Hospitals, laboratories and small factories move linen, samples and parts on wheeled carts, and staff lose hours pushing them. They need an indoor autonomous mobile robot with a cart hook. It finds a parked cart, couples to it unaided, tows it among people, backs it straight into its bay and leaves it there. The carts stay as they are, apart from a printed label, and must follow round right-angled corridor corners.

Routes cross door sills and ramps. Floors are smooth, usually dry, sometimes freshly mopped. The robot charges at the site's existing station or from a mains lead. Its cart-handling equipment must come off as one unit, so that the vehicle can carry other equipment.

We sell 300 a year from a catalogue. We have a general metal and plastics works with machining, forming, joining and finishing, an electronics bench, and outside moulders, foundries, forges and component dealers.

| Target or limit | Value |
|---|---|
| Loaded cart, level floor | 300 kg |
| Loaded cart, 5% ramp | 200 kg |
| Cart's coupling bar | square, 15 to 25 mm, at least 350 mm long, underside 80 to 300 mm above the floor |
| Weight the bar may rest on the robot | 10 kg |
| Speed with a cart, level | at least 1.3 m/s |
| Stop from top speed, 300 kg, dry floor | within 2.5 m |
| Door sills | 20 mm high |
| Body width | 580 mm |
| Length without a cart | up to 1,450 mm |
| Mass, ready to run | 98 kg |
| Work on one charge | 8 h, 24 V supply |
| Charging station | 25 A; contacts on the centre line, 95 and 146 mm above the floor |
| Protection | IP20 |
| Safety standard | ISO 3691-4 |

---

## What the cart asks of the robot

Starting 300 kg at 0.5 m/s² against 2% rolling resistance takes 300 × (0.5 + 0.2) = 210 N at the hook. A 200 kg cart on the ramp, with a robot near 109 kg, takes 309 × 9.81 × 0.07 = 212 N at the wheels for as long as the ramp lasts. Stopping is harder than pulling: the cart has no brakes, so the robot's wheels must stop everything.

## Choices that set the layout

| Question | Option | At the brief's limits | Result |
|---|---|---|---|
| Grip on a sill | Six wheels on a rigid frame | Front castors on a 20 mm sill lift the central drive wheels 10 mm | No drive |
| | Sprung drive wheels | 277 N a wheel, losing a tenth over 10 mm, needs 100 mm of compression; 70 mm lies between tyre and frame | No room |
| | Drive wheel and front castor on a rocking arm | Both stay down going forward | Chosen |
| Where the cart pulls | Rear edge | 210 N across, 407 mm behind the axle: 85 N m; at a friction of 0.6 the wheels turn the robot with 2 × 277 N × 0.6 × 208 mm = 69 N m | Cannot steer |
| | Swivel over the middle | 38 mm from the axle: 8 N m | Chosen |
| Bar height | One hinged arm | A 470 mm arm tilts the gripper 27 degrees between bars at 80 and 300 mm | Bar sits askew |
| | Parallelogram | Gripper stays upright | Chosen |
| Holding the bar | Hook alone | Cart turns freely on it and jackknifes in reverse | Rejected |
| | Hook behind, two claws in front | Holds the cart in line | Chosen |

## Keeping the drive wheels on the floor

Each bogie pivots 73 mm ahead of its drive wheel and 231 mm behind the front castor's contact, so the drive wheel takes 231/304 = 76% of its load. Driving forward, a 20 mm sill asks 3.1 degrees one way and 6.1 the other; the stops allow 3.2 and 6.4. In reverse the castors trail the other way and the first becomes 3.8, which lifts the drive wheels about 2 mm. The arm is solid 30 × 20 bar: 277 N × 73 mm bends it to 10 MPa.

Bogies and rear castors sit 189 mm from the middle, 18.5 mm inside the middle of the frame's rails, so that a castor swung outward stays within the body's width. Steel plates 8 mm thick, welded under the frame, reach in to carry them. A bogie that skids sideways, 364 N × 0.6 at 187 mm, bends its 50 mm wide plate to about 80 MPa.

Moving the pivot closer to the wheel would add grip, but the rear castors would then lift in a full stop with the arm swung aside.

## An arm that swings, lifts and gives

The links are 70 × 20 × 2 tube, 470 mm between pins. From -7 to 37 degrees they raise the bar's seat from 50 to 390 mm. The hook's tip stands 28 mm above that seat, so it passes under an 80 mm bar with 2 mm to spare.

Two sprung pitch joints let the gripper follow the cart over sills. A toggle parallelogram closes the claws from 57 to 12 mm from the hook, which covers both bar sizes.

The yoke turns 90 degrees each way on two 6205 bearings. A friction disc holds it for reversing at whatever angle the cart stands; a locking pin would need the cart exactly straight.

## Force at each axis

| Axis | Needed | Given |
|---|---|---|
| Drive | 212 N on the ramp; 409 kg × 0.7 = 286 N at a start | 2 × 8 N m / 0.0625 m = 256 N rated, 640 N peak; dry grip allows about 2 × 277 N × 0.6 = 332 N |
| Lift, at the top | (640 N × 283 mm + about 230 N × 375 mm) / 96 mm = 2.8 kN | 3 kN |
| Swivel brake | Cart kept in line | 2 faces × 0.3 × 4 kN × 43 mm = 103 N m, or 127 N sideways at the hook |
| Clamp | 300 kg × 0.63 m/s² = 189 N when braking | about 900 N on a 25 mm bar, to be measured |

The brake's clamping force runs between hub, plate and screw, and passes no swivel bearing. In reverse at peak force each bearing carries about 3.8 kN. Screws and worm lock themselves, so lift, clamp and brake hold without power.

## Making 300 a year

| Pieces | Material | Process and what it asks |
|---|---|---|
| Base frame, links | S235 tube | Sawn, drilled, welded; square cuts, and link ends coped to their bosses |
| Gripper, yoke, bogie brackets | S235 plate, mostly 3 to 5 mm | Laser-cut, bent, welded; pivot bores reamed in line |
| Bay sides and floor, trays | Galvanised DX51D, 2 mm | Laser-cut and bent; pressed-in nuts |
| Covers, skirts, hood | ABS | Thermoformed and routed; 3 degrees of draft, less on the hood |
| Swivel shaft; bearing flanges | S355; C45 | Turned, the shaft also ground |
| Brake disc; pins | Stainless 304; 303 | Laser-cut, with milled slots; turned |
| Crossbar, scanner brackets | S355 | Sawn; laser-cut and bent |
| Pad block | Phenolic laminate | Sawn and drilled; insulates the contacts |

Gearmotors, castors, actuators, scanners, battery and most electronics are bought.

## Seeing people and stopping

Two 270-degree safety scanners on opposite corners look out 200 mm above the floor, between the skirts' lights and the cover's rim. A stop opens two contactors in series, which cut the drives and apply the wheel brakes.

The brakes slow 409 kg at 256/409 = 0.63 m/s². From 1.5 m/s that takes 1.8 m, plus 0.3 m of response and 0.1 m of scanner error: 2.2 m. The drive wheels need a friction of about 0.58 for this.

## Energy and wiring

I estimate a mean draw of up to 214 W. The 80 Ah battery gives 24 × 80 × 0.9 = 1,728 Wh, or 8.1 h; 60 Ah would last 6.1 h.

The arm's harness passes a bulkhead, hangs in a bow long enough to wrap the swivel, and runs mostly inside the lower link. The stop button's lead goes into a cover under the upper link. A free loop feeds the clamp.

## Building and servicing

The base is built from the frame outward: running gear, bays, electronics, cover, skirts. The hook module is built separately and joins it by four M10 bolts and five plugs, each keyed differently. The bolts clamp solid steel through openings in the cover. Skirts come off alone for a wheel change. The battery and breakers need the module and cover off, because the cover has no hatch.

## Check against the brief

The model that follows lacks the panels against the test ball and the bays' scanners, and has a hole too many in each bay side; it must not be released until the panels and scanners are worked out, the holes are gone, bogie stops, lift length and post are put right and the buyer has answered on speed and mass.

| Target | Verdict |
|---|---|
| 300 kg level, 200 kg on 5% | Force met on dry floors; no towing on wet ramps, so the map bars carts from ramps that get mopped until a non-slip covering passes a wet climb and a wet stop |
| Bar sizes and heights | Met by geometry, with 274 mm over the claws, except at 80 mm: 1 mm of error in the lift's shut length moves the hook 3.4 mm, so it needs an adjustable eye; the 2 mm under the lowest bar is to be tested |
| 10 kg on the hook | Met: lifting at a standstill takes 230 × 375 / 96 = 0.9 kN of 3; at peak pull the lift has 7% in hand at the top |
| 1.3 m/s | Met on dry floors: 230 rpm on 125 mm wheels gives 1.5 m/s; missed on mopped ones: will 1 m/s do there? A wet stop from that speed is to be tested |
| Stop in 2.5 m | 2.2 m calculated; to be tested |
| 20 mm sills | Bogie travel met forward, missed in reverse: the stops must allow 3.8 degrees; climbing a square edge to be tested, once the run-up is worked out, as half of 300 kg against it asks far more than 332 N from a standstill |
| Right-angled corners | Swing met: 90 degrees each way; the corridor width it needs is to be tested |
| Reversing straight | To be tested |
| Body width 580 mm | Met: 580 mm at the cover, and 2 × (189 + 38 + 62.5) = 579 mm near the floor with a castor swung square outward, where castors 203 mm from the middle would make it 607 mm; the castors' play, and their 3 mm gap to the bay when swung inward, are to be checked |
| Length 1,450 mm | Met: 1,275 mm with the arm level |
| Mass 98 kg | Missed: about 109 kg, with a 13 kg battery; will the buyer accept it, as less weight means less grip? |
| 8 h | 8.1 h calculated with a new battery; the capacity needed to allow for ageing has to be worked out; to be tested |
| Charging contacts, 25 A | Met: 25 A pads on the centre line, 95 and 146 mm up |
| Mains lead | Met: inlet and 15 A charger on board |
| Coupling unaided, label only | Marker camera and powered clamp are fitted; docking to be tested |
| Removable equipment | Met: lift the hood off its magnets, then undo four bolts and five plugs |
| IP20 | Missed by the covers: the scanners' slot is about 20 mm high and lets in the 12.5 mm test ball, as do the gaps above the castors and an unused 28 × 20 mm hole low in each bay side, which must be left out; ABS panels behind the scanners' fields and at the trays' ends must keep it out, and their shape, fixings and cable openings have to be worked out |
| ISO 3691-4 | Missed when backing a cart, as people behind it go unseen until each bay has its scanner, whose field, response time and pairing with the robot have to be worked out; the rest to be tested |
| 300 a year | Processes suit it; not costed |

Weak spots, which stay open until the measures named are proven:
- Mopped floors and downward ramps get zones of 1 m/s with a cart.
- With the arm swung aside, a full stop brings the rear castors close to lifting; without a cart the arm stays straight back, and as no motor turns it, the controller lines the robot up and brakes the arm before it lets a cart go. Corners with a light cart are to be tested.
- The lift uses 90.9 of its 91 mm stroke; it can stop short at the top, as a 300 mm bar needs only 24 degrees.
- At its lowest the gripper is 7 mm above the floor, so the controller raises it before travel.
- A towed cart hides what is behind it from the rear scanner; each bay needs a fixed safety scanner, and the robot has a safety-rated radio receiver in its stop circuit, so that it stops if anyone is there.
- A snagged cart may yield the corners of the post's open section, which must be closed or thickened, or the pull limited.

design.py (build123d, millimetres) builds the pieces and their assembly, and ends with product, the parts list, where each made piece names the folder of its shop programs. Its other words: bodies: what moves as one, the first standing still; joins: how the copies of a body hold; joints: a tree, each at 0 in the pose drawn; stops: copies that meet at the end of a range; loops: pins that close a linkage; rolls: how it runs on the floor; springs: their two ends; cables: drawn only; order: each copy with the way it comes from, and how far; show: about six seconds of the product at work; along: threaded on before the wire is fixed; bends: pressed aside as the other moves; carries: the load of its use; yearly: how many are made in a year; spec: the ratings, loads, sizes and flows of such a product; drives: what moves each axis; tools: tool points with their payload. Part 1 of 5:

FILE: design.py
"""Autonomous tug: a six-wheeled base with a cart hook on a swivelling parallelogram arm. The front is -y, the robot's left is +x."""
import functools
import math

from build123d import *


LOW = (Align.CENTER, Align.CENTER, Align.MIN)
SIDES = (1, -1)

# ---- Seats of standard parts
CLEAR = {3: 3.4, 4: 4.5, 5: 5.5, 6: 6.6, 8: 9, 10: 11}  # clearance holes, ISO 273 medium
CLINCH_HOLE, STANDOFF_HOLE, DRIVER_HOLE = 5.4, 4.2, 9  # for a self-clinching nut M4, a standoff M3, and a screw M4 on its driver
RIVET_HOLE, RIVET_HEAD = {4: 6, 5: 7}, {4: 0.5, 5: 0.6}  # blind rivet nuts; what is screwed on sits on their heads
GROOVES = {12: (11.5, 1.1), 16: (15.2, 1.1), 25: (23.9, 1.3)}  # for circlips DIN 471
INLET_HOLE = (27.5, 20)  # for a mains inlet IEC 60320 C14
OPERATOR_HOLE, OPERATOR_NOTCH = 22.5, (3.2, 13)  # for a 22 mm operator to IEC 60947-5-1: the notch's width, and its end from the centre
SOCKET_HOLE, SOCKET_FLAT = 16.2, 7.3  # for a socket M16, and its flat from the centre

# ---- Covers
BODY_L, BODY_W, DECK_Z = 890, 580, 352
DECK_L, DECK_W, DECK_R = 762, 466, 16
RIM_Z, SHOULDER_Z = 211, 311
BODY_CORNER, BODY_CORNER_R = (276, 427), 55
BODY_FLATS = (95, 170)
SHELL = 3
SHELL_DRAFT = 3
COVE_R, SHOULDER_R, DECK_EDGE_R = 28, 8, 7
EYE_X, EYE_Z, EYE_SIZE = 39, 284, (44, 29)
SKIRT_Z0, SKIRT_WING_Z, SKIRT_Z1 = 50, 141, 184
SKIRT_DEPTH, SKIRT_EDGE_R = 23, 13
SIDE_SKIRT_X, SIDE_SKIRT_ENDS, SIDE_SKIRT_FOOT, SIDE_ARCH_R = 266, (-337, 368), 192, 68
END_SKIRT_Y, END_SKIRT_ENDS, END_SKIRT_FOOT, END_ARCH_R = 432, (-212, 182), 104, 68
SONAR_X, SONAR_Z, SONAR_D, SONAR_L = (119, 145), 163, 16, 14
CASTOR_RELIEF, CASTOR_RELIEF_R = (238, 7), 7  # beyond this length, a side skirt's lower lip is trimmed to this depth, so that a rising castor passes it
LIGHT_DEPTH, LIGHT_T, SIDE_LIGHT, END_LIGHT = (13, 38), 4, (-330, 344), (-174, 174)  # the light strips: from the skirt's face, and their ends
END_LIGHT_DEPTH = (LIGHT_DEPTH[0], 55)
LIGHT_TAPE = 0.2  # the adhesive under them
PAD_Z, PAD_SIZE, PAD_SCREW_X = (95, 146), (30, 24), 29
PAD_SCREWS = [(s * PAD_SCREW_X, z) for s in SIDES for z in PAD_Z]

# ---- Hood
HOOD_FLANK = ((233, DECK_Z), (230, 432), (60, 700))  # foot, knee and head of the flank, as x and z
HOOD_KNEE_R, HOOD_CORNER_R = 100, 12
HOOD_BACK_Y, HOOD_EDGE_R = -76, 8
LEG_Z, LEG_X, LEG_END_Y, LEG_WALL_Y = 382, 164, 386, 140
HOOD_GAP = 1  # between its rim and the deck
VISOR_Z, OPENING_X, OPENING_Y, OPENING_Z, OPENING_R = 609, 173, -84, 502, 30
HOOD_EYE, HOOD_EYE_TILT, HOOD_EYE_SIZE = (37, -360, 447), 35, (48, 29)
# Along the hood's centre line: y, z, the recess's half width and depth, the ridge's half width and crown, the shoulder's half width and drop, the run-out's slope
HOOD_ROWS = [
    (-383, 325, 126, 0, 200, 1, 226, 3, 52), (-382, 362, 126, 0, 200, 1, 226, 3, 52), (-380, 398, 124, 0, 200, 2, 225, 5, 52),
    (-371, 432, 120, 2, 197, 4, 221, 10, 52), (-347, 466, 113, 5, 183, 6, 211, 17, 50), (-310, 504, 103, 7, 158, 7, 191, 23, 46),
    (-270, 543, 89, 7, 131, 7, 169, 28, 44), (-228, 582, 72, 5, 104, 7, 147, 32, 43), (-185, 617, 54, 2, 81, 7, 128, 35, 43),
    (-140, 644, 40, 0, 66, 7, 114, 37, 43), (-92, 658, 30, 0, 58, 7, 103, 39, 43), (-45, 659, 25, 0, 53, 7, 91, 40, 43),
    (0, 657, 24, 0, 52, 7, 86, 40, 43)]

# ---- Base frame
TUBE, TUBE_WALL, TUBE_R = 30, 3, 4
BOLT_X, BOLT_Y = 207.5, 312  # the four M10 mounting points of a top module
FRAME_IN_X, FRAME_OUT_X, FRAME_END_Y = BOLT_X - TUBE / 2, BOLT_X + TUBE / 2, BOLT_Y + TUBE / 2
TOP_RAIL_Z, LOWER_RAIL_Z = DECK_Z - SHELL - TUBE / 2, 210
FRAME_FOOT_Z = LOWER_RAIL_Z - TUBE / 2
BLOCK_H, MODULE_Z = 30, DECK_Z + 2  # the corner blocks stand proud of the deck, so that a module bears on steel
BLOCK_BORE = 13  # their thread begins so far down, which leaves a module's bolts length to stretch
MOUNT, MOUNT_PITCH, SCANNER_MOUNT_Z, GUARD_MOUNT_Z = (TUBE, 40, 8), 20, 316, 218  # tapped plates on the corner posts
MOUNT_Y = FRAME_END_Y + MOUNT[2]
SCANNER_MOUNT_W = 80
SCANNER_MOUNT_X = (FRAME_OUT_X - SCANNER_MOUNT_W, FRAME_OUT_X)
SCANNER_SCREW_X = (SCANNER_MOUNT_X[0] + TUBE / 2, BOLT_X)
SCANNER_SCREW_Z, GUARD_SCREW_Z = ([z + s * MOUNT_PITCH / 2 for s in (-1, 1)] for z in (SCANNER_MOUNT_Z, GUARD_MOUNT_Z))
TRAY_SCREW_Y, SKIRT_BRACKET_Y, SOCKET_SCREW_Y, CAMERA_SCREW_X = 255, 150, (-240, -190), 35
SKIRT_SCREW_Z = RIM_Z - 7  # a driver reaches these screws under the cover's rim

# ---- Running gear
WHEEL_R, WHEEL_W, WHEEL_X, AXLE_Y = 62.5, 32, 208, 38
CASTOR_X, CASTOR_Y, CASTOR_TRAIL, CASTOR_H = 189, (-304, 304), 38, 157  # a castor swung square outward stays within the body's width
CASTOR_BLOCK_D, CASTOR_SEAT_Y = 36, 300
BOGIE, BOGIE_ENDS, BOGIE_LUG, BOGIE_SADDLE, BRACKET_T = (30, 20), (-320, 130), 25, (50, 8), 5
# The pivot lies close to the drive wheel, for grip. Any closer, the rear castors would lift in a full stop with the arm swung a quarter turn
BOGIE_PIVOT_Y, BOGIE_PIVOT_Z = -35, 130
BOGIE_STOP_T = 2  # stops a bogie just past the tilt that a sill of 20 asks
BOGIE_TOP = CASTOR_H + BOGIE[1]
MOTOR_PLATE_T, MOTOR_X = 6, CASTOR_X - BOGIE[0] / 2 - 6
MOTOR_SCREWS, MOTOR_AXIS_X = [(y, z) for y in (-28, 28) for z in (-10, 42)], 39  # the motor's axis lies so far inside the plate
DRIVE_SHAFT, HUB_FROM, HUB_TO, KEY = 17, 14, 48, (5, 22)  # key to DIN 6885 A

# ---- Bays and electronics
SHEET = 2
BAY_X, BAY_Y, BAY_Z0, BAY_Z1, BAY_LIP = 85, 350, 55, TOP_RAIL_Z - TUBE / 2 - RIVET_HEAD[5], 27
BAY_SCREW_X, FLOOR_SCREW_Y, BRIDGE_SCREW_Y = 70, (-250, 0, 250), 22
BAY_END_Y, BAY_END_Z1, BAY_END_SCREWS = 400, 180, [(341, 75), (341, 160)]
PANEL_Y, PANEL_Z, FLOOR_ENDS = END_SKIRT_Y - SHELL, (64, 170), (-396, 406)  # the service panel lies right behind the rear skirt
ISOLATOR_AT, KEY_SWITCH_AT, INLET_AT = (-57, 120), (57, 120), (0, 120)  # seen from behind
SERVICE_Y, SERVICE_Z = 366, (72, 100)
BAY_WINDOW, BAY_WINDOW_Y, BAY_WINDOW_Z = (80, 40, 6), (-190, 0, 190), 275
BAY_HOLE_AT, EARTH_AT = (-312, 76), (-322, 120)
TRAY_GROMMET, HARNESS_GROMMET, LINK_GROMMET = (30, 24, 37, 2.2), (25, 19, 31, 2), (12, 8, 16, 2)  # hole, bore, flange and its thickness
TRAY_Z, TRAY_X, TRAY_WALL_SCREW_Z, MOTOR_CABLE_Y = 198, 139, 230, -104
FOOT, FOOT_HOLE = 15, 8  # the screw feet of the boxed units
BATTERY, BATTERY_Y = (110, 250, 280), 168  # loads the rear castors, and lifts straight out between the bridge and the rear cross tube
BATTERY_FEET, BATTERY_RECESS_W = (BATTERY[0], BATTERY[1] - 2 * FOOT), 24  # its feet lie within its length, in a recess at each end
BATTERY_PLUG, BATTERY_PLUG_Y, BATTERY_LEDGE = (64, 40, 16), -105, 230  # the plug sits on a ledge, so that its leads pass under the bridge
BATTERY_HANDLE = (35, 100, 8, 6)  # folded flat: its reach, span, width and thickness
CHARGER, CHARGER_Y = (104, 160, 64), -130
ROUTER, ROUTER_Y = (66, 56, 120), -298
CONTROLLER, CONTROLLER_Y = (90, 130, 40), -205
COMPUTER, COMPUTER_Y, COMPUTER_PORTS, COMPUTER_PORT_Z = (96, 140, 80), 0, range(-36, 37, 12), 62
SPEAKER, SPEAKER_Y = (56, 36, 30), 255
LONG_RAIL, LONG_RAIL_Y, SHORT_RAIL, SHORT_RAIL_Y = 360, 97, 110, (-180, 165)  # top-hat rail, EN 60715
CONTACTOR, SAFETY, BREAKER, TERMINALS = (84, 36, 84, 4), (92, 45, 104, 4), (84, 17.5, 72, 1), (58, 72, 46, 8)  # width, length, height and poles
MONITOR, MONITOR_Y = (92, 22.5, 104, 2), 100
RECEIVER, RECEIVER_Y = (84, 22.5, 72, 1), 261  # hears the scanner of the bay that a cart is backed into
CONTACTOR_Y, SAFETY_Y, BREAKER_Y = (-60, -22, 16, 54), (135, 181, 227), range(-207, -152, 18)
BOARD, BOARD_Z, BOARD_HOLES, BOARD_CASE_H = (120, 56, 1.6), BAY_Z1 + SHEET + 4, [(x, y) for x in (-54, 54) for y in (-22, 2)], 14
# The board's sockets, no two alike: the first pin's x, the number of pins and their pitch
BOARD_SOCKET_Y, BOARD_SOCKETS = 15, {"supply": (-52, 2, 3.96), "stop": (-41, 2, 2.5), "brakes": (-31, 4, 2.5), "release": (-16, 3, 2.5), "lights": (-3.5, 5, 2.5), "sonars": (14, 8, 2.5), "computer": (39, 6, 2.5)}
# The module's sockets, each with its key at an angle of its own
SOCKET_Z, PLUG_L, SOCKETS = 345, 60, {"Network": (112, -276), "Camera": (142, -276), "Antenna": (172, -276), "Power": (172, -158), "Stop": (172, -124)}
SOCKET_KEYS = dict(zip(SOCKETS, range(0, 360, 72)))
SOCKET_WINDOWS = [(142, -276, 92, 32), (172, -141, 32, 66)]

# ---- Scanners, guards and cameras
SCANNER, SCANNER_Z, SCAN_Z = (222, 376), (154, 280), 200  # it scans at SCAN_Z, between the light strips and the cover's rim
SCANNER_SEAM = SCAN_Z + 14  # between its window and its housing
SCANNER_TURN, SCANNER_BACK, SCANNER_GAP = 45, 33, 2  # its back looks along the diagonal, so that two fields of 270 degrees close all round
SCANNER_SCREW_R, SCANNER_JACK_R, SCANNER_ANGLES = 16, 26, (90, 210, 330)  # three screws draw it up against three set screws, which level it
SCANNER_GUARD_R, SCANNER_GUARD_Z, SCANNER_GUARD_T, SCANNER_PLAY = 50, (145, 240), 6, 3
SCANNER_GUARD_WEB = (-34, 12)  # its upright's edges, clear of the castor's fork
GUARD, GUARD_R, GUARD_Z = (262, 426), 44, (143, 186)
SCANNER_BRACKET_T, GUARD_PLATE_T = 6, 5
CAMERA_BRACKET_Y, SKIRT_BRACKET_X = -FRAME_END_Y - RIVET_HEAD[5], FRAME_OUT_X + RIVET_HEAD[5]
CAMERA, CAMERA_FACE_Y = (164, 32, 36), -428
PAD_BLOCK, PAD_STUD, PAD_LUG_ANGLES = (80, 84), 45, (35, 145)
PAD_WASHER, PAD_NUT, PAD_SPRING = (5.3, 15, 1), (5, 8, 4.7), (5.3, 11, 1.2)  # ISO 7093, ISO 4032 and DIN 6796
RING_PALM, RING_BARREL, RING_REACH = (5.3, 9.5, 1.7), (3.8, 5.5, 8), 18  # a ring terminal for 6 mm2: bore, outside and length of each part

# ---- Hook frame and what the hood hides
RAIL, RAIL_END_Y, CROSS_Y = (30, 20, 2, 3), 330, (-200, -90)
RAIL_FOOT_L, BOLT_SEAT, BOLT_WASHER = 2 * (RAIL_END_Y - BOLT_Y), (22, 9), (10.5, 20, 2)
RAIL_Z, RAIL_TOP = MODULE_Z + RAIL[1] / 2, MODULE_Z + RAIL[1]
HOOK_DECK = RAIL_TOP + RIVET_HEAD[4] + SHEET
HOOK_TRAY_SCREW_Y, BULKHEAD_Y, BULKHEAD_SCREW_X = (-250, -135), -87, (-150, -60, 60, 150)
BULKHEAD_SCREW_Y, HARNESS_HOLE = BULKHEAD_Y - 12, (-48, 505)
PEDESTAL_X, PEDESTAL_TOP, PEDESTAL_KNEE_Y = 24, 530, -120
STOP_BAR, STOP_BAR_Y = (20, 8), -38
MINI_PC, MINI_PC_AT, MINI_PC_PORTS = (112, 112, 48), (88, -184), (-32, -12, 12, 32)
ANTENNA, ANTENNA_AT = (36, 14), (140, -335)
CONVERTER, CONVERTER_AT = (42, 110, 30), (-174, -290)
DRIVER, DRIVER_AT = (62, 46, 26), [(-68, -148), (-146, -148)]
TERMINALS_AT, HOOD_CAMERA_SCREWS = (-118, -270), [(-40, -297), (40, -297)]
MAGNETS = [(s * 205, y) for s in SIDES for y in (30, 270)]

# ---- Swivel and brake
PLATE, LIGHT_PLATE = 4, 3
SWIVEL_Z, SWIVEL_TUBE_D, SWIVEL_TUBE_L, NOSE_D, NOSE_L = 496, 50, 88, 32, 11
SHAFT_D, SHAFT_Z, SHAFT_PIN = 25, (425, 587), 7.97
HOLDER, HOLDER_SPIGOT, HOLDER_PLAY, SENSOR_MAGNET = (12, 6), (8, 8), 0.04, (6, 2.5)  # the encoder's magnet lies 1 from its chip and 3.5 from any steel
BEARING, BEARING_SEAT = (25, 52, 15), 51.98  # 6205, its turning outer ring in an N7 seat
BEARING_FLOAT = 1.5  # the upper bearing locates the yoke; the lower one is free to slide on the shaft
CIRCLIP_Z = SWIVEL_TUBE_L / 2 + NOSE_L + BEARING[2]  # from the swivel's middle
EAR_Z, EAR_X, EAR_FRONT, EAR_H, EAR_T = 72, 48, -47, 24, 5  # EAR_Z from the swivel's middle to an ear's outer face
EAR_BORE, SKIM = 62, 0.5  # SKIM is milled off after welding
DISC_D, DISC_T, HUB_D = 126, 6, EAR_BORE - 0.03
DISC_SCREWS, DISC_SCREW_HEAD, ENCODER_SCREW_X = [(x, y) for x in (-22, 22) for y in (-36, 36)], 11.2, 36
# The brake: a disc that floats on the yoke's dowels is gripped between a hub on the shaft and a plate on the hub's dowels, so no clamping force passes a bearing
LINING, BRAKE_DISC_BORE, BRAKE_DISC_T, BRAKE_HUB_T, BRAKE_PLATE_T = (74, 98, 3), 72, 4, 8, 10
# Disc and plate each ride on three dowels in radial slots, which fit wherever the dowels stand and share the torque evenly
DOWEL, DOWEL_PRESS, DOWEL_SLOT, DOWEL_ANGLES, DISC_DOWEL_R, PLATE_DOWEL_R = (8, 24), 7.97, (9.3, 8.1), (90, 210, 330), 55, 27
BRAKE_HUB_Z = SWIVEL_Z + EAR_Z + DISC_T + 9  # the face that carries the lower lining
BRAKE_Z = BRAKE_HUB_Z + 2 * LINING[2] + BRAKE_DISC_T + BRAKE_PLATE_T
DISC_SPRING, SPRING_POCKET, THRUST_BEARING = (10.2, 20), (20.4, 6.4), (10.1, 24, 5.75)  # the bearing seats on the pocket's rim when the springs have gone half their travel
BRAKE_COLLAR_Z = BRAKE_Z + THRUST_BEARING[2]
BRAKE_SKEW, BRAKE_LIFT, BRAKE_SCREWS = 20, 10, (20, 130, 290)
BRAKE_SCREW_R, BRAKE_DRIVE, BRAKE_PITCH = 39, (12, 8), 1.5
YOKE_X, YOKE_Y, BUFFER_X, BUFFER_Z, BUFFER_L = 56, 52, 38, 478, 30
YOKE_WINDOW, YOKE_WINDOW_Z = (64, 36, 10), 516

# ---- Parallelogram arm
PIN_Y, PIN_Z, PIN_GAP, LINK_L = 80, 438, 140, 470
LINK = (70, 20, 2, 3)
LIFT, LIFT_RANGE = 8.8, (-7, 37)  # the links' slope as drawn, and from the hook's lowest place to its highest
BIG_PIN, BIG_BOSS, BIG_BUSH = 16, 30, (20, 5, 28, 2)  # a bush's outside, length, flange and flange thickness
PIN, BOSS, BUSH = 12, 22, (16, 4, 22, 1.5)
PIN_PLAY, END_PLAY, CLIP_PLAY, PIN_END = 0.05, 0.2, 0.3, 2
LUG_H, LUG_X, EYE_PIN, LUG_FOOT = 15, 8.4, 8, (62, 44, 5)  # the foot carries the lugs' load out to the link's side walls
LIFT_LUGS, LIFT_CABLE_HOLE = (212, 432), (-23, 252)
BUTTONS, BUTTON_WINDOW, BUTTON_WINDOW_R = (55, 103), (44, 82), 8
BUTTON_COVER, BUTTON_COVER_Y, COVER_EAR = (64, 32), (34, 128), 15
CABLE_SLOT, CABLE_SLOTS = (24, 50), [(85, 1), (420, -1), (420, 1)]  # along the lower link, in its top or its bottom
MOTOR_OFFSET = 36

# ---- Gripper: y and z from the upper pin of the post's head
HEAD_BACK = ((60, -78), (26, 15))
POST_X, POST_Y, POST_Z, POST_LIP, POST_LIP_Z = 67, (20, 75), (-505, -81), 20, -245
MARKER_CAMERA, MARKER_CAMERA_Z, MARKER_SCREW_X = (90, 46, 36), -106, 37
ROCKER_X, ROCKER_Z, ROCKER_HEEL, ROCKER_END, ROCKER_EAR = 60, -514, 34, 250, (46, -333)
ROCKER_NOTCH_X, ROCKER_NOTCH_Y = 31, (76, 193)  # the carrier's sides dip through the floor
PITCH_1, PITCH_2 = (58, -466), (225, -490)  # the pivots of the suspension
CARRIER_X, CARRIER_Y, CARRIER_TOP, CARRIER_LIP_Z = 37, (85, 125), -151, -305
FOOT_Z, FOOT_END, FOOT_TOE_Z, NOSE_FROM = (-504, -471), 248, -507, 200
TOGGLE_PIVOT, TOGGLE_GAP, TOGGLE_L = (100, -411), 58, 81
TOGGLE, TOGGLE_RANGE = 58, (26, 70)  # the toggle links' slope as drawn, and from shut to open
TOGGLE_PLATE_T, TOGGLE_PLATE_X = 12, 12  # the lower link's two plates, which hold the cart against turning in the clamp
HORN = (101, 11)  # where the clamp actuator takes hold of the upper link: radius and lead
CLAMP_PIN = (103, CARRIER_TOP - LUG_H)
JAW_X, JAW_BACK, JAW_BLOCK = 27, 17, (42, 18, 8)
CROSSBAR, CROSSBAR_L, CROSSBAR_Z, CROSSBAR_BOLT_X, CLAW_T = (25, 15), 262, -37, 14, 6
HOOK_BOLT, HOOK_SHIM_T, HOOK_PLATE, HOOK_T, HOOK_RISE = (20, -490), 2, (66, 32, 8), 10, 28
SPRING_L, SPRING_WIRE, SPRING_D, ANCHOR_D, ANCHOR_REACH = 115, 2.2, 14, 5, (7.5, 12.5)
POST_SLOT = (54, -198, 6, 44)
# Both ends of each spring lie on one side of its pivot, so it is shortest in the middle and draws the joint back from either way.
# Its line misses the pivot by just what carries the gripper's weight
POST_ANCHOR, FOOT_ANCHOR, SPRING_SLOPES = (58, -230), (40, -488), (-86, -4)


# ---------------------------------------------------------------- sketch helpers

def outline(corners, wall=0):
    """A face through corners (u, v) or (u, v, radius), moved in by wall."""
    if sum(a[0] * b[1] - b[0] * a[1] for a, b in zip(corners, corners[1:] + corners[:1])) < 0:
        corners = corners[::-1]
    points, rounds = [Vector(*c[:2]) for c in corners], []
    for k, corner in enumerate(corners):
        come, go = (points[k] - points[k - 1]).normalized(), (points[(k + 1) % len(points)] - points[k]).normalized()
        turn = math.atan2(come.cross(go).Z, come.dot(go))
        inward = Vector(0, 0, 1).cross(come + go).normalized()
        tip = points[k] + inward * (wall / math.cos(turn / 2))
        radius = corner[2] - math.copysign(1, turn) * wall if len(corner) > 2 and corner[2] else 0
        back = radius * abs(math.tan(turn / 2))
        rounds.append((tip - come * back, tip + inward * math.copysign(radius / math.cos(turn / 2) - radius, turn), tip + go * back))
    with BuildSketch(mode=Mode.PRIVATE) as shape:
        with BuildLine():
            for (start, middle, end), (onward, _, _) in zip(rounds, rounds[1:] + rounds[:1]):
                if (end - start).length > 1e-6:
                    ThreePointArc(start, middle, end)
                if (onward - end).length > 1e-6:
                    Line(end, onward)
        make_face()
    return shape.sketch


def both_sides(half):
    """The corners of an outline that is symmetric about its v axis."""
    return list(half) + [(-c[0], *c[1:]) for c in reversed(half) if c[0]]


def across(x):
    """The sketch plane at x, with y to the right and z up."""
    return Plane.YZ.offset(x)


def facing(y):
    """The sketch plane at y, with x to the right and z up; it extrudes toward the front."""
    return Plane.XZ.offset(-y)


def level(z):
    return Plane.XY.offset(z)


def tan(degrees):
    return math.tan(math.radians(degrees))


def polar(radius, degrees, centre=(0, 0)):
    return (centre[0] + radius * math.cos(math.radians(degrees)), centre[1] + radius * math.sin(math.radians(degrees)))


# ---------------------------------------------------------------- covers, vacuum-formed

def body_plan(wall=0):
    """The body's crowned outline at the cover's rim."""
    half = [(BODY_FLATS[0], BODY_L / 2, 500), (*BODY_CORNER, BODY_CORNER_R), (BODY_W / 2, BODY_FLATS[1], 2000)]
    return outline(both_sides(half + [(x, -y, r) for x, y, r in half[::-1]]), wall)


@functools.cache
def cover_form(wall, below):
    """The top cover as a solid, wall inside its skin, run on below its rim."""
    lean = tan(SHELL_DRAFT)
    with BuildPart() as form:
        with BuildSketch(level(RIM_Z - below)):
            add(body_plan(wall - below * lean))
        with BuildSketch(level(SHOULDER_Z - wall)):
            add(body_plan(wall + (SHOULDER_Z - wall - RIM_Z) * lean))
        loft(ruled=True)
        fillet(form.edges().group_by(Axis.Z)[-1], SHOULDER_R - wall)
        with BuildSketch(level(DECK_Z - wall)):
            RectangleRounded(DECK_W - 2 * wall, DECK_L - 2 * wall, DECK_R - wall)
        extrude(amount=SHOULDER_Z - DECK_Z, taper=-3)
        shoulder = form.faces().filter_by(Plane.XY).sort_by(Axis.Z)[-2]
        fillet(shoulder.inner_wires()[0].edges(), COVE_R + wall)
        fillet(form.edges().group_by(Axis.Z)[-1], DECK_EDGE_R - wall)
    return form.part


def deck_openings():
    with BuildSketch(mode=Mode.PRIVATE) as openings:
        with GridLocations(2 * BOLT_X, 2 * BOLT_Y, 2, 2):
            RectangleRounded(TUBE + 2, TUBE + 2, 4)
        for x, y, w, h in SOCKET_WINDOWS:
            with Locations((x, y)):
                RectangleRounded(w, h, 4)
    return openings.sketch


def eye_slots(x, z, size):
    with BuildSketch(mode=Mode.PRIVATE) as slots:
        with Locations((x, z), (-x, z)):
            SlotOverall(*size)
    return slots.sketch


def make_top_cover():
    with BuildPart() as cover:
        add(cover_form(0, 0))
        add(cover_form(SHELL, 15), mode=Mode.SUBTRACT)
        with BuildSketch(level(DECK_Z)):
            add(deck_openings())
        extrude(amount=-2 * SHELL, mode=Mode.SUBTRACT)
        with BuildSketch(facing(20 - BODY_L / 2)):
            add(eye_slots(EYE_X, EYE_Z, EYE_SIZE))
        extrude(amount=25, mode=Mode.SUBTRACT)
    return cover.part


@functools.cache
def skirt_form(ends, foot, arch, wall, below):
    """A skirt as a solid that lies face up at z = 0, with its height along y, run on past its ends and below its rim."""
    reach, flare = max(map(abs, ends)) + 40, 8
    half = [(foot, SKIRT_Z0, 18), (foot + flare, SKIRT_WING_Z, arch), (reach, SKIRT_WING_Z, 16), (reach, SKIRT_Z1, 16)]
    with BuildPart() as form:
        with BuildSketch(level(-wall)):
            add(outline(both_sides(half), wall))
        extrude(amount=wall - SKIRT_DEPTH - below, taper=-3)
        fillet(form.edges().group_by(Axis.Z)[-1], SKIRT_EDGE_R - wall)
    return form.part


def skirt_shell(ends, foot, arch):
    with BuildPart(mode=Mode.PRIVATE) as shell:
        add(skirt_form(ends, foot, arch, 0, 0))
        add(skirt_form(ends, foot, arch, SHELL, 8), mode=Mode.SUBTRACT)
        with Locations((sum(ends) / 2, 0, 0)):
            Box(ends[1] - ends[0], 4 * SKIRT_Z1, 4 * SKIRT_DEPTH, mode=Mode.INTERSECT)
    return shell.part


def castor_reliefs():
    start, end, high = CASTOR_RELIEF[0], BODY_L / 2, 50
    return windows([(s * (start + end) / 2, SKIRT_WING_Z + 10 - high / 2, end - start, high) for s in SIDES], CASTOR_RELIEF_R)


def make_side_skirt():
    with BuildPart() as skirt:
        add(skirt_shell(SIDE_SKIRT_ENDS, SIDE_SKIRT_FOOT, SIDE_ARCH_R))
        with BuildSketch(level(-CASTOR_RELIEF[1])):
            add(castor_reliefs())
        extrude(amount=-SKIRT_DEPTH, mode=Mode.SUBTRACT)
    return skirt.part


def end_skirt_openings(front):
    with BuildSketch(mode=Mode.PRIVATE) as openings:
        with Locations(*PAD_SCREWS):
            Circle(CLEAR[4] / 2)
        if front:
            with Locations(*[(s * x, SONAR_Z) for s in SIDES for x in SONAR_X]):
                Circle(SONAR_D / 2)
            with Locations(*[(0, z) for z in PAD_Z]):
                RectangleRounded(PAD_SIZE[0] + 1, PAD_SIZE[1] + 1, 2.5)
        else:
            with Locations(ISOLATOR_AT, KEY_SWITCH_AT):
                Circle(36 / 2)
            with Locations(INLET_AT):
                RectangleRounded(38, 30, 3)
    return openings.sketch


def end_skirt(front):
    with BuildPart() as skirt:
        add(skirt_shell(END_SKIRT_ENDS, END_SKIRT_FOOT, END_ARCH_R))
        with BuildSketch():
            add(end_skirt_openings(front))
        extrude(amount=-2 * SHELL, mode=Mode.SUBTRACT)
    return skirt.part


def make_front_skirt():
    return end_skirt(True)


def make_rear_skirt():
    return end_skirt(False)


def smoothed(rows):
    """Twice as many rows, on the smooth curve that the given ones steer; the first and the last stay."""
    mixed = [[(1 - t) * a + t * b for a, b in zip(p, q)] for p, q in zip(rows, rows[1:]) for t in (0.25, 0.75)]
    return [list(rows[0]), *mixed[1:-1], list(rows[-1])]


def hood_section(recess, depth, ridge, crown, shoulder, drop, slope):
    """Half a section of the hood's top, as (across, out): recessed panel, ridge, cove, shoulder, run-out."""
    top = lambda x: -crown * (x / ridge) ** 2
    w, h = shoulder - ridge, drop - crown
    panel = [(x, top(x) - depth) for x in (recess / 5, recess * 0.6, recess * 0.88, recess)]
    cheek = [(x, top(x)) for x in (recess + 9, recess + 14, (recess + 14 + ridge - 6) / 2, ridge - 6, ridge)]
    cove = [(ridge + u * w, -crown - v * h) for u, v in ((0.13, 0.2), (0.3, 0.6), (0.55, 0.84), (0.78, 0.92))]
    run_out = [polar(r, -slope, (shoulder, -drop)) for r in (0, 8, 25, 60, 115)]
    return panel + cheek + cove + run_out


@functools.cache
def above_hood(wall):
    """What lies above the hood's top, wall inside its skin: a loft along the centre line, and its last section turned round the swivel."""
    rows = smoothed(HOOD_ROWS)
    outward = [Vector(0, a[1] - b[1], b[0] - a[0]).normalized() for a, b in zip(rows, rows[2:])]
    outward = [Vector(0, -1, 0), *outward, Vector(0, 0, 1)]
    net = []
    for row, out in zip(rows, outward):
        half = hood_section(*row[2:])
        net.append([Vector(x, *row[:2]) + out * n for x, n in smoothed([(-x, n) for x, n in half[::-1]] + half)])
    wires = []
    for i, (row, out) in enumerate(zip(net, outward)):
        points = []
        for j, p in enumerate(row):
            along = net[i + 1][j] - net[i - 1][j] if 0 < i < len(net) - 1 else out.cross(Vector(1, 0, 0))
            points.append(p - (row[min(j + 1, len(row) - 1)] - row[max(j - 1, 0)]).cross(along).normalized() * wall)
        skin = Edge.make_spline(points, parameters=list(range(len(points))))
        far = [points[-1], points[-1] + out * 330, points[0] + out * 330, points[0]]
        wires.append(Wire([skin, *(Edge.make_line(a, b) for a, b in zip(far, far[1:]))]))
    half = Face(wires[-1]).split(Plane.YZ, Keep.TOP)
    return Solid.make_loft(wires), Solid.revolve(half, 180, Axis.Z)


@functools.cache
def hood_form(wall, below):
    """The hood as it comes off the tool, as a solid: wall inside its skin, run on below its rim."""
    foot, knee, head = HOOD_FLANK
    z0, front, lean = DECK_Z - below, HOOD_ROWS[0][0] - 20, tan(3)
    flank = outline(both_sides([(foot[0] + 60 * (foot[0] - knee[0]) / (knee[1] - foot[1]), DECK_Z - 60), (*knee, HOOD_KNEE_R), head]), wall)
    side = outline([(front, DECK_Z - 60), (LEG_END_Y + 6, DECK_Z - 60), (LEG_END_Y - 4, LEG_Z, 26), (HOOD_BACK_Y + 2, LEG_Z, 30),
                    (HOOD_BACK_Y - 4, head[1] + 20), (front, head[1] + 20)], wall)
    with BuildPart(mode=Mode.PRIVATE) as flanks:
        with BuildSketch(facing(LEG_END_Y + 20)):
            add(flank)
        extrude(amount=LEG_END_Y - front + 10)
    with BuildPart(mode=Mode.PRIVATE) as column:  # carries the visor on the tool, and is routed away
        with BuildSketch(level(LEG_Z - 10)):
            add(outline(both_sides([(172, -110), (172, -76, 12), (128, -12, 40), (118, 118, 100)]), wall))
        extrude(amount=head[1] - LEG_Z, taper=2)
        add(flanks.part, mode=Mode.INTERSECT)
    with BuildPart() as form:
        with BuildSketch(across(0)):
            add(side)
        extrude(amount=BODY_W / 2, both=True)
        add(flanks.part, mode=Mode.INTERSECT)
        split(bisect_by=level(z0))
        with BuildSketch(level(z0)):
            with Locations((0, LEG_WALL_Y + 150 - 10)):
                RectangleRounded(2 * (LEG_X + wall - below * lean), 300 + 2 * wall, 12 + wall)
        extrude(amount=LEG_Z - z0 + 1, taper=-3, mode=Mode.SUBTRACT)
        behind = [e for e in form.edges() if e.center().Y > HOOD_BACK_Y - 10 and z0 + 1 < e.center().Z < head[1] - 10]
        fillet([e for e in behind if abs(e.tangent_at().X) < 0.99 and e.length > 3 and is_sharp(form.part, e)], HOOD_EDGE_R - wall)
        add(column.part)
        for above in above_hood(wall):
            add(above, mode=Mode.SUBTRACT)
        corners = [e for e in form.edges().filter_by(GeomType.BSPLINE) if abs(e.center().X) > 150 and e.center().Y < HOOD_BACK_Y - 44 and e.center().Z > DECK_Z + 8]
        fillet(corners, HOOD_CORNER_R - wall)
    return form.part


def is_sharp(part, edge):
    a, b = [f.normal_at(edge.position_at(0.5)) for f in part.faces() if edge in f.edges()]
    return a.get_angle(b) > 20


def hood_opening():
    """The arm's opening under the visor, seen from the side."""
    return outline([(OPENING_Y, OPENING_Z, 11), (LEG_WALL_Y, OPENING_Z), (LEG_WALL_Y, VISOR_Z), (OPENING_Y, VISOR_Z, OPENING_R)])


def hood_eye_plane():
    return Plane((0, *HOOD_EYE[1:]), x_dir=(1, 0, 0), z_dir=(0, *polar(1, 180 - HOOD_EYE_TILT)))


@functools.cache
def make_hood():
    with BuildPart() as hood:
        add(hood_form(0, -HOOD_GAP))
        add(hood_form(SHELL, 15), mode=Mode.SUBTRACT)
        with BuildSketch(level(DECK_Z - 5)):  # the gap between the legs
            add(outline(both_sides([(OPENING_X, OPENING_Y - 1), (OPENING_X, LEG_WALL_Y + 20, 6)])))
        extrude(amount=OPENING_Z - DECK_Z + 9, mode=Mode.SUBTRACT)
        with BuildSketch(across(0)):
            add(hood_opening())
        extrude(amount=BODY_W / 2, both=True, mode=Mode.SUBTRACT)
        with BuildSketch(hood_eye_plane()):
            add(eye_slots(HOOD_EYE[0], 0, HOOD_EYE_SIZE))
        extrude(amount=15, both=True, mode=Mode.SUBTRACT)
    return hood.part


# ---------------------------------------------------------------- stock and sheet helpers

def tube_section(width, height, wall, radius):
    with BuildSketch(mode=Mode.PRIVATE) as section:
        RectangleRounded(width, height, radius)
        RectangleRounded(width - 2 * wall, height - 2 * wall, radius - wall, mode=Mode.SUBTRACT)
    return section.sketch


def bent(path, thickness, radius=None):
    """The section of a bent sheet: one face runs along path, and the metal lies to its left."""
    radius, points, near, far = radius or thickness, [Vector(*p) for p in path], [], []
    for k, p in enumerate(points):
        come = (p - points[k - 1] if k else points[1] - p).normalized()
        go = (points[k + 1] - p).normalized() if k < len(points) - 1 else come
        turn = math.atan2(come.cross(go).Z, come.dot(go))
        q = p + Vector(0, 0, 1).cross(come + go).normalized() * (thickness / math.cos(turn / 2))
        bends = abs(turn) > 1e-6
        near.append((p.X, p.Y, bends * (radius + thickness * (turn > 0))))
        far.append((q.X, q.Y, bends * (radius + thickness * (turn < 0))))
    return outline(near + far[::-1])


def discs(diameter, points):
    with BuildSketch(mode=Mode.PRIVATE) as circles:
        with Locations(*points):
            Circle(diameter / 2)
    return circles.sketch


def windows(places, radius=4):
    with BuildSketch(mode=Mode.PRIVATE) as shapes:
        for u, v, width, height in places:
            with Locations((u, v)):
                RectangleRounded(width, height, radius)
    return shapes.sketch


def operator_holes(points):
    """Holes for 22 mm operators, each with the notch that keeps it from turning."""
    with BuildSketch(mode=Mode.PRIVATE) as shapes:
        with Locations(*points):
            Circle(OPERATOR_HOLE / 2)
            Rectangle(*OPERATOR_NOTCH, align=(Align.CENTER, Align.MIN))
    return shapes.sketch


def prism(plane, sketch, depth, both=False):
    """A sketch laid on a plane and extruded, to add to a piece or to cut from it."""
    with BuildPart(mode=Mode.PRIVATE) as solid:
        with BuildSketch(plane):
            add(sketch)
        extrude(amount=depth, both=both)
    return solid.part


def holes(plane, diameter, points, depth, both=False):
    return prism(plane, discs(diameter, points), depth, both)


def block(x, y, z, radius=0, axis=Axis.Z):
    """A box between two values on each axis."""
    with BuildPart(mode=Mode.PRIVATE) as solid:
        with Locations([(sum(x) / 2, sum(y) / 2, sum(z) / 2)]):
            Box(abs(x[1] - x[0]), abs(y[1] - y[0]), abs(z[1] - z[0]))
        if radius:
            fillet(solid.edges().filter_by(axis), radius)
    return solid.part


def spun(profile):
    """A solid of revolution about z, through corners (radius, z)."""
    with BuildPart(mode=Mode.PRIVATE) as solid:
        with BuildSketch(Plane.XZ):
            add(outline(profile))
        revolve(axis=Axis.Z)
    return solid.part


def groove(shaft, z, way):
    """What a circlip's groove takes from a shaft, from z onward."""
    root, width = GROOVES[shaft]
    return prism(level(z), discs(shaft + 2, [(0, 0)]) - discs(root, [(0, 0)]), way * width)


def span(half):
    return (-half, half)


def feet(size, at=(0, 0)):
    """Where the two screws of a boxed unit stand."""
    return [(at[0], at[1] + s * (size[1] / 2 + FOOT_HOLE)) for s in SIDES]


def rail_screws(length, at=(0, 0)):
    return [(at[0], at[1] + s * (length / 2 - 10)) for s in SIDES]


CUT = dict(mode=Mode.SUBTRACT)
FRAME_TUBE = (TUBE, TUBE, TUBE_WALL, TUBE_R)


# ---------------------------------------------------------------- base frame, welded

@functools.cache
def make_top_rail():  # its holes take the socket plate
    with BuildPart() as rail:
        with BuildSketch(facing(0)):
            add(tube_section(*FRAME_TUBE))
        extrude(amount=BOLT_Y - TUBE / 2, both=True)
        add(holes(across(0), CLEAR[4], [(y, 0) for y in SOCKET_SCREW_Y], -TUBE), **CUT)
        add(holes(across(0), DRIVER_HOLE, [(y, 0) for y in SOCKET_SCREW_Y], TUBE), **CUT)
    return rail.part


@functools.cache
def make_lower_rail():  # its holes take a tray and the skirt brackets
    with BuildPart() as rail:
        with BuildSketch(facing(0)):
            add(tube_section(*FRAME_TUBE))
        extrude(amount=BOLT_Y - TUBE / 2, both=True)
        add(holes(across(0), CLEAR[4], [(s * TRAY_SCREW_Y, 0) for s in SIDES], -TUBE), **CUT)
        add(holes(across(0), DRIVER_HOLE, [(s * TRAY_SCREW_Y, 0) for s in SIDES], TUBE), **CUT)
        add(holes(across(0), RIVET_HOLE[5], [(s * SKIRT_BRACKET_Y, SKIRT_SCREW_Z - LOWER_RAIL_Z) for s in SIDES], TUBE), **CUT)
    return rail.part


@functools.cache
def make_cross_tube():  # the bay rails hang from it
    with BuildPart() as tube:
        with BuildSketch(across(0)):
            add(tube_section(*FRAME_TUBE))
        extrude(amount=FRAME_IN_X, both=True)
        add(holes(level(0), RIVET_HOLE[5], [(s * BAY_SCREW_X, 0) for s in SIDES], -TUBE), **CUT)
        add(holes(facing(0), RIVET_HOLE[5], [(s * CAMERA_SCREW_X, 0) for s in SIDES], TUBE), **CUT)
    return tube.part


@functools.cache
def make_corner_post():
    with BuildPart() as post:
        with BuildSketch(level(FRAME_FOOT_Z)):
            add(tube_section(*FRAME_TUBE))
        extrude(amount=MODULE_Z - BLOCK_H - FRAME_FOOT_Z)
    return post.part


@functools.cache
def make_mount_plate():  # M6 for a guard
    with BuildPart() as plate:
        with BuildSketch():
            RectangleRounded(*MOUNT[:2], 3)
            add(discs(6, [(0, s * MOUNT_PITCH / 2) for s in SIDES]), **CUT)
        extrude(amount=MOUNT[2])
    return plate.part


@functools.cache
def make_scanner_mount():  # lies across a corner post and a cross tube; M6 for a scanner bracket
    with BuildPart() as plate:
        with BuildSketch():
            RectangleRounded(SCANNER_MOUNT_W, MOUNT[1], 3)
            with GridLocations(SCANNER_SCREW_X[1] - SCANNER_SCREW_X[0], MOUNT_PITCH, 2, 2):
                Circle(6 / 2, **CUT)
        extrude(amount=MOUNT[2])
    return plate.part


@functools.cache
def make_bogie_stop():  # closes the foot of a front post
    with BuildPart() as stop:
        with BuildSketch():
            RectangleRounded(TUBE, TUBE, TUBE_R)
        extrude(amount=-BOGIE_STOP_T)
    return stop.part


@functools.cache
def make_corner_block():  # M10 for the top module
    with BuildPart() as corner:
        with BuildSketch():
            RectangleRounded(TUBE, TUBE, TUBE_R)
            Circle(10 / 2, **CUT)
        extrude(amount=BLOCK_H)
        r, floor = CLEAR[10] / 2, BLOCK_H - BLOCK_BORE
        add(spun([(0, BLOCK_H), (r, BLOCK_H), (r, floor), (0, floor - r * tan(31))]), **CUT)
    return corner.part


@functools.cache
def make_castor_block():  # M12 for a castor's stem
    with BuildPart() as post:
        Cylinder(CASTOR_BLOCK_D / 2, FRAME_FOOT_Z - BOGIE_SADDLE[1] - CASTOR_H, align=LOW)
        Hole(12 / 2)
    return post.part


SADDLE_X = BOGIE[0] / 2 + 0.5
BRACKET_X = SADDLE_X + BRACKET_T
SADDLE_ENDS = (CASTOR_X - BRACKET_X, FRAME_OUT_X)  # from a bogie's inner bracket to the rail's outer face


@functools.cache
def make_bogie_saddle():  # reaches in from under the lower rail, and carries a pair of brackets or a rear castor's block
    with BuildPart() as saddle:
        with BuildSketch(level(FRAME_FOOT_Z - BOGIE_PIVOT_Z)):
            Rectangle(SADDLE_ENDS[1] - SADDLE_ENDS[0], BOGIE_SADDLE[0])
        extrude(amount=-BOGIE_SADDLE[1])
    return saddle.part


@functools.cache
def make_bogie_bracket():  # a leg of the fork that a bogie rocks in
    top, half = FRAME_FOOT_Z - BOGIE_SADDLE[1] - BOGIE_PIVOT_Z, BOGIE_SADDLE[0] / 2
    with BuildPart() as bracket:
        with BuildSketch(across(0)):
            add(outline(both_sides([(14, -15, 14), (half, top)])))
            Circle(BUSH[0] / 2, **CUT)
        extrude(amount=BRACKET_T / 2, both=True)
    return bracket.part


@functools.cache
def make_bogie_lug():  # hangs under the arm, and takes the pin
    with BuildPart() as lug:
        with BuildSketch(level(-PIN)):
            Rectangle(BOGIE[0], BOGIE_LUG)
        extrude(amount=CASTOR_H - BOGIE_PIVOT_Z + PIN)
        add(holes(across(0), PIN, [(0, 0)], TUBE, True), **CUT)
        add(holes(level(0), 5, [(0, 0)], -TUBE), **CUT)
    return lug.part


@functools.cache
def make_bogie_arm():  # carries a front castor and a drive wheel
    front, rear = (y - BOGIE_PIVOT_Y for y in BOGIE_ENDS)
    with BuildPart() as arm:
        with BuildSketch(facing(rear)):
            with Locations((0, CASTOR_H - BOGIE_PIVOT_Z)):
                Rectangle(*BOGIE, align=(Align.CENTER, Align.MIN))
        extrude(amount=rear - front)
        add(holes(level(0), 12, [(0, CASTOR_Y[0] - BOGIE_PIVOT_Y)], BOGIE_TOP), **CUT)
    return arm.part


@functools.cache
def make_motor_plate():  # piloted on the gearbox's spigot; beside the wheel the two clear the floor by 38, where the skirts clear it by 50
    top = BOGIE_TOP - WHEEL_R - 6
    with BuildPart() as plate:
        with BuildSketch(across(0)):
            add(outline(both_sides([(40, -24, 8), (40, top, 3)])))
            Circle(32.4 / 2, **CUT)
            add(discs(CLEAR[6], MOTOR_SCREWS), **CUT)
        extrude(amount=MOTOR_PLATE_T / 2, both=True)
    return plate.part

# ---------------------------------------------------------------- bays, trays and brackets

@functools.cache
def make_bay_rail():
    lip = BAY_X - BAY_LIP
    with BuildPart() as rail:
        with BuildSketch(facing(0)):
            add(bent([(lip, BAY_Z0), (BAY_X, BAY_Z0), (BAY_X, BAY_Z1), (lip, BAY_Z1)], SHEET))
        extrude(amount=BAY_Y, both=True)
        add(prism(across(BAY_X), windows([(y, BAY_WINDOW_Z, *BAY_WINDOW[:2]) for y in BAY_WINDOW_Y], BAY_WINDOW[2]), -SHEET), **CUT)
        add(prism(across(BAY_X), windows([(*BAY_HOLE_AT, 28, 20)], 2), -SHEET), **CUT)
        add(holes(across(BAY_X), 4, [EARTH_AT], -SHEET), **CUT)
        nuts = [(s * y, z) for s in SIDES for y, z in [*BAY_END_SCREWS, (TRAY_SCREW_Y, TRAY_WALL_SCREW_Z)]]
        add(holes(across(BAY_X), CLINCH_HOLE, nuts, -SHEET), **CUT)
        add(holes(level(BAY_Z1), CLEAR[5], [(BAY_SCREW_X, s * BOLT_Y) for s in SIDES], -SHEET), **CUT)
        add(holes(level(BAY_Z1), CLINCH_HOLE, [(BAY_SCREW_X, s * BRIDGE_SCREW_Y) for s in SIDES], -SHEET), **CUT)
        add(holes(level(BAY_Z0), CLINCH_HOLE, [(BAY_SCREW_X, y) for y in FLOOR_SCREW_Y], SHEET), **CUT)
        add(holes(level(BAY_Z0), 11, [(BAY_SCREW_X, s * BOLT_Y) for s in SIDES], SHEET), **CUT)  # lets the driver through
    return rail.part


BAY_UNIT_SCREWS = feet(BATTERY_FEET, (0, BATTERY_Y)) + feet(CHARGER, (0, CHARGER_Y)) + feet(ROUTER, (0, ROUTER_Y))
FLOOR_SCREWS = [(s * BAY_SCREW_X, y) for s in SIDES for y in FLOOR_SCREW_Y]


def make_bay_floor():  # carries battery, charger and router
    with BuildPart() as floor:
        with BuildSketch():
            with Locations((0, sum(FLOOR_ENDS) / 2)):
                RectangleRounded(2 * BAY_X - 8, FLOOR_ENDS[1] - FLOOR_ENDS[0], 5)
            add(discs(CLEAR[4], FLOOR_SCREWS), **CUT)
            add(discs(CLINCH_HOLE, BAY_UNIT_SCREWS), **CUT)
        extrude(amount=-SHEET)
    return floor.part


def bay_end(face, low, high):
    """A channel that closes the middle bay, with its face toward -y, and holds an end skirt."""
    x, back = BAY_X + SHEET, 9 - BAY_END_SCREWS[0][0]
    with BuildPart(mode=Mode.PRIVATE) as end:
        with BuildSketch(level(low)):
            add(bent([(-x, back), (-x, -face), (x, -face), (x, back)], SHEET))
        extrude(amount=high - low)
        add(holes(across(0), CLEAR[4], [(-y, z) for y, z in BAY_END_SCREWS], x, True), **CUT)
        add(holes(facing(-face), CLINCH_HOLE, PAD_SCREWS, -SHEET), **CUT)
    return end.part


def socket_holes(points):
    with BuildSketch(mode=Mode.PRIVATE) as shapes:
        for u, v in points:
            with Locations((u, v)):
                Circle(SOCKET_HOLE / 2)
            with Locations((u + SOCKET_FLAT, v)):
                Rectangle(2, SOCKET_HOLE, align=(Align.MIN, Align.CENTER), **CUT)
    return shapes.sketch


def make_bay_end():
    with BuildPart() as end:
        add(bay_end(BAY_END_Y, BAY_Z0, BAY_END_Z1))
        add(prism(across(BAY_X), socket_holes([(-SERVICE_Y, z) for z in SERVICE_Z]), SHEET), **CUT)
        add(holes(facing(-BAY_END_Y), 20, [(0, z) for z in PAD_Z], -SHEET), **CUT)
    return end.part


def make_service_panel():  # for the battery isolator, the brake release and the mains inlet, clear of the castors
    with BuildPart() as panel:
        add(bay_end(PANEL_Y, *PANEL_Z))
        add(prism(facing(-PANEL_Y), operator_holes([ISOLATOR_AT, KEY_SWITCH_AT]), -SHEET), **CUT)
        add(prism(facing(-PANEL_Y), windows([(*INLET_AT, *INLET_HOLE)], 2), -SHEET), **CUT)
    return panel.part


RIGHT_TRAY_SCREWS = feet(CONTROLLER, (-TRAY_X, CONTROLLER_Y)) + rail_screws(LONG_RAIL, (-TRAY_X, LONG_RAIL_Y))
LEFT_TRAY_SCREWS = feet(COMPUTER, (TRAY_X, COMPUTER_Y)) + feet(SPEAKER, (TRAY_X, SPEAKER_Y)) + [p for y in SHORT_RAIL_Y for p in rail_screws(SHORT_RAIL, (TRAY_X, y))]


def side_tray(side, nuts):
    floor, ends = TRAY_Z - SHEET, [s * TRAY_SCREW_Y for s in SIDES]
    path = [(BAY_X, TRAY_WALL_SCREW_Z + 12), (BAY_X, floor), (FRAME_IN_X, floor), (FRAME_IN_X, LOWER_RAIL_Z + 12)]
    with BuildPart() as tray:
        with BuildSketch(facing(0)):
            add(bent([(side * x, z) for x, z in path][::side], SHEET))
        extrude(amount=BOLT_Y - 22, both=True)
        add(holes(across(side * BAY_X), CLEAR[4], [(y, TRAY_WALL_SCREW_Z) for y in ends], side * SHEET), **CUT)
        add(holes(across(side * FRAME_IN_X), CLINCH_HOLE, [(y, LOWER_RAIL_Z) for y in ends], -side * SHEET), **CUT)
        add(holes(level(floor), CLINCH_HOLE, nuts, SHEET), **CUT)
        add(holes(level(floor), TRAY_GROMMET[0], [(side * TRAY_X, MOTOR_CABLE_Y)], SHEET), **CUT)
    return tray.part


def make_left_tray():  # for breakers, computer and terminals
    return side_tray(1, LEFT_TRAY_SCREWS)


def make_right_tray():  # for motor controller, contactors and safety modules
    return side_tray(-1, RIGHT_TRAY_SCREWS)


BRIDGE_SCREWS = [(s * BAY_SCREW_X, t * BRIDGE_SCREW_Y) for s in SIDES for t in SIDES]


def make_bridge():  # carries the interface board across the battery bay
    with BuildPart() as bridge:
        with BuildSketch():
            RectangleRounded(2 * BAY_X - 8, 66, 4)
            add(discs(CLEAR[4], BRIDGE_SCREWS), **CUT)
            add(discs(STANDOFF_HOLE, BOARD_HOLES), **CUT)
        extrude(amount=SHEET)
    return bridge.part


def make_interface_board():  # the bare board
    with BuildPart() as board:
        with BuildSketch():
            Rectangle(*BOARD[:2])
            add(discs(3.2, BOARD_HOLES), **CUT)
        extrude(amount=BOARD[2])
    return board.part


def make_board_case():
    """Covers the board's parts, and leaves its row of sockets free."""
    x, y, wall = span(BOARD[0] / 2), (-BOARD[1] / 2, 8), 1.6
    with BuildPart() as case:
        add(block(x, y, (0, BOARD_CASE_H), 3))
        chamfer(case.edges().group_by(Axis.Z)[-1], 1)
        add(block((x[0] + wall, x[1] - wall), (y[0] + wall, y[1] - wall), (0, BOARD_CASE_H - 2), 1.4), **CUT)
        add(holes(level(0), 9.4, BOARD_HOLES, BOARD_CASE_H - 1))
        add(holes(level(0), CLEAR[3], BOARD_HOLES, BOARD_CASE_H), **CUT)
        add(prism(level(BOARD_CASE_H), windows([(u, -10, 2.5, 18) for u in range(-24, 25, 8)], 1), -3), **CUT)
    return case.part


def make_socket_plate():  # five 16 mm sockets for the top module
    with BuildPart() as plate:
        with BuildSketch(facing(-108)):
            add(bent([(FRAME_IN_X, TOP_RAIL_Z - 10), (FRAME_IN_X, SOCKET_Z), (96, SOCKET_Z)], SHEET))
        extrude(amount=184)
        add(prism(level(SOCKET_Z), socket_holes(SOCKETS.values()), -SHEET), **CUT)
        add(holes(across(FRAME_IN_X), CLINCH_HOLE, [(y, TOP_RAIL_Z) for y in SOCKET_SCREW_Y], -SHEET), **CUT)
    return plate.part


def scanner_screws(radius, turn=SCANNER_TURN, at=(SCANNER[0], -SCANNER[1])):
    return [polar(radius, a + turn, at) for a in SCANNER_ANGLES]


@functools.cache
def make_scanner_bracket():  # the scanner hangs from it; it springs back from 950 N on the scanner's head
    x, y, z = SCANNER[0], -SCANNER[1], SCANNER_Z[1] + SCANNER_GAP
    t, r, inner = SCANNER_BRACKET_T, 42, SCANNER_MOUNT_X[0]
    neck = -MOUNT_Y - 3 * t
    with BuildPart() as bracket:
        with BuildSketch(across(inner)):
            add(bent([(neck, z), (-MOUNT_Y, z), (-MOUNT_Y, SCANNER_SCREW_Z[1] + 10)], t, 10))
        extrude(amount=SCANNER_MOUNT_W)
        with BuildSketch(level(z)):
            add(outline([(inner, neck), (inner, neck - 10, 10), (x - 28, y - r, 30), (x + r, y - r, r), (x + r, neck, 12)]))
            add(discs(CLEAR[5], scanner_screws(SCANNER_SCREW_R)), **CUT)
            add(discs(5, scanner_screws(SCANNER_JACK_R)), **CUT)
        extrude(amount=t)
        add(holes(facing(-MOUNT_Y), CLEAR[6], [(u, h) for u in SCANNER_SCREW_X for h in SCANNER_SCREW_Z], t), **CUT)
    return bracket.part


@functools.cache
def make_scanner_guard():
    """Stands behind a scanner, outside its field, and reaches under its head without touching it. It is welded to the corner post, so a low knock goes into the frame."""
    (low, high), (near, far), t, r = SCANNER_GUARD_Z, SCANNER_GUARD_WEB, SCANNER_GUARD_T, SCANNER_GUARD_R
    back = SCANNER_BACK + SCANNER_PLAY + t
    neck, knee = back - 2.5 * t, low + 2.5 * t
    seam = (SCANNER[1] - FRAME_END_Y) / math.sin(math.radians(SCANNER_TURN)) - back / tan(SCANNER_TURN)
    with BuildPart() as guard:
        with BuildSketch(across(near)):
            add(bent([(neck, low), (back, low), (back, knee)], t))
        extrude(amount=far - near)
        with BuildSketch(level(low)):
            add(outline([(near, neck), (-r, 10, 15), (-r, -r, r), (r, -r, r), (r, 10, 15), (far, neck)]))
        extrude(amount=t)
        with BuildSketch(facing(back)):
            add(outline([(near, knee), (far, knee), (far, FRAME_FOOT_Z - 12, 6), (seam, FRAME_FOOT_Z), (seam, high), (near, high, 12)]))
        extrude(amount=t)
    return guard.part
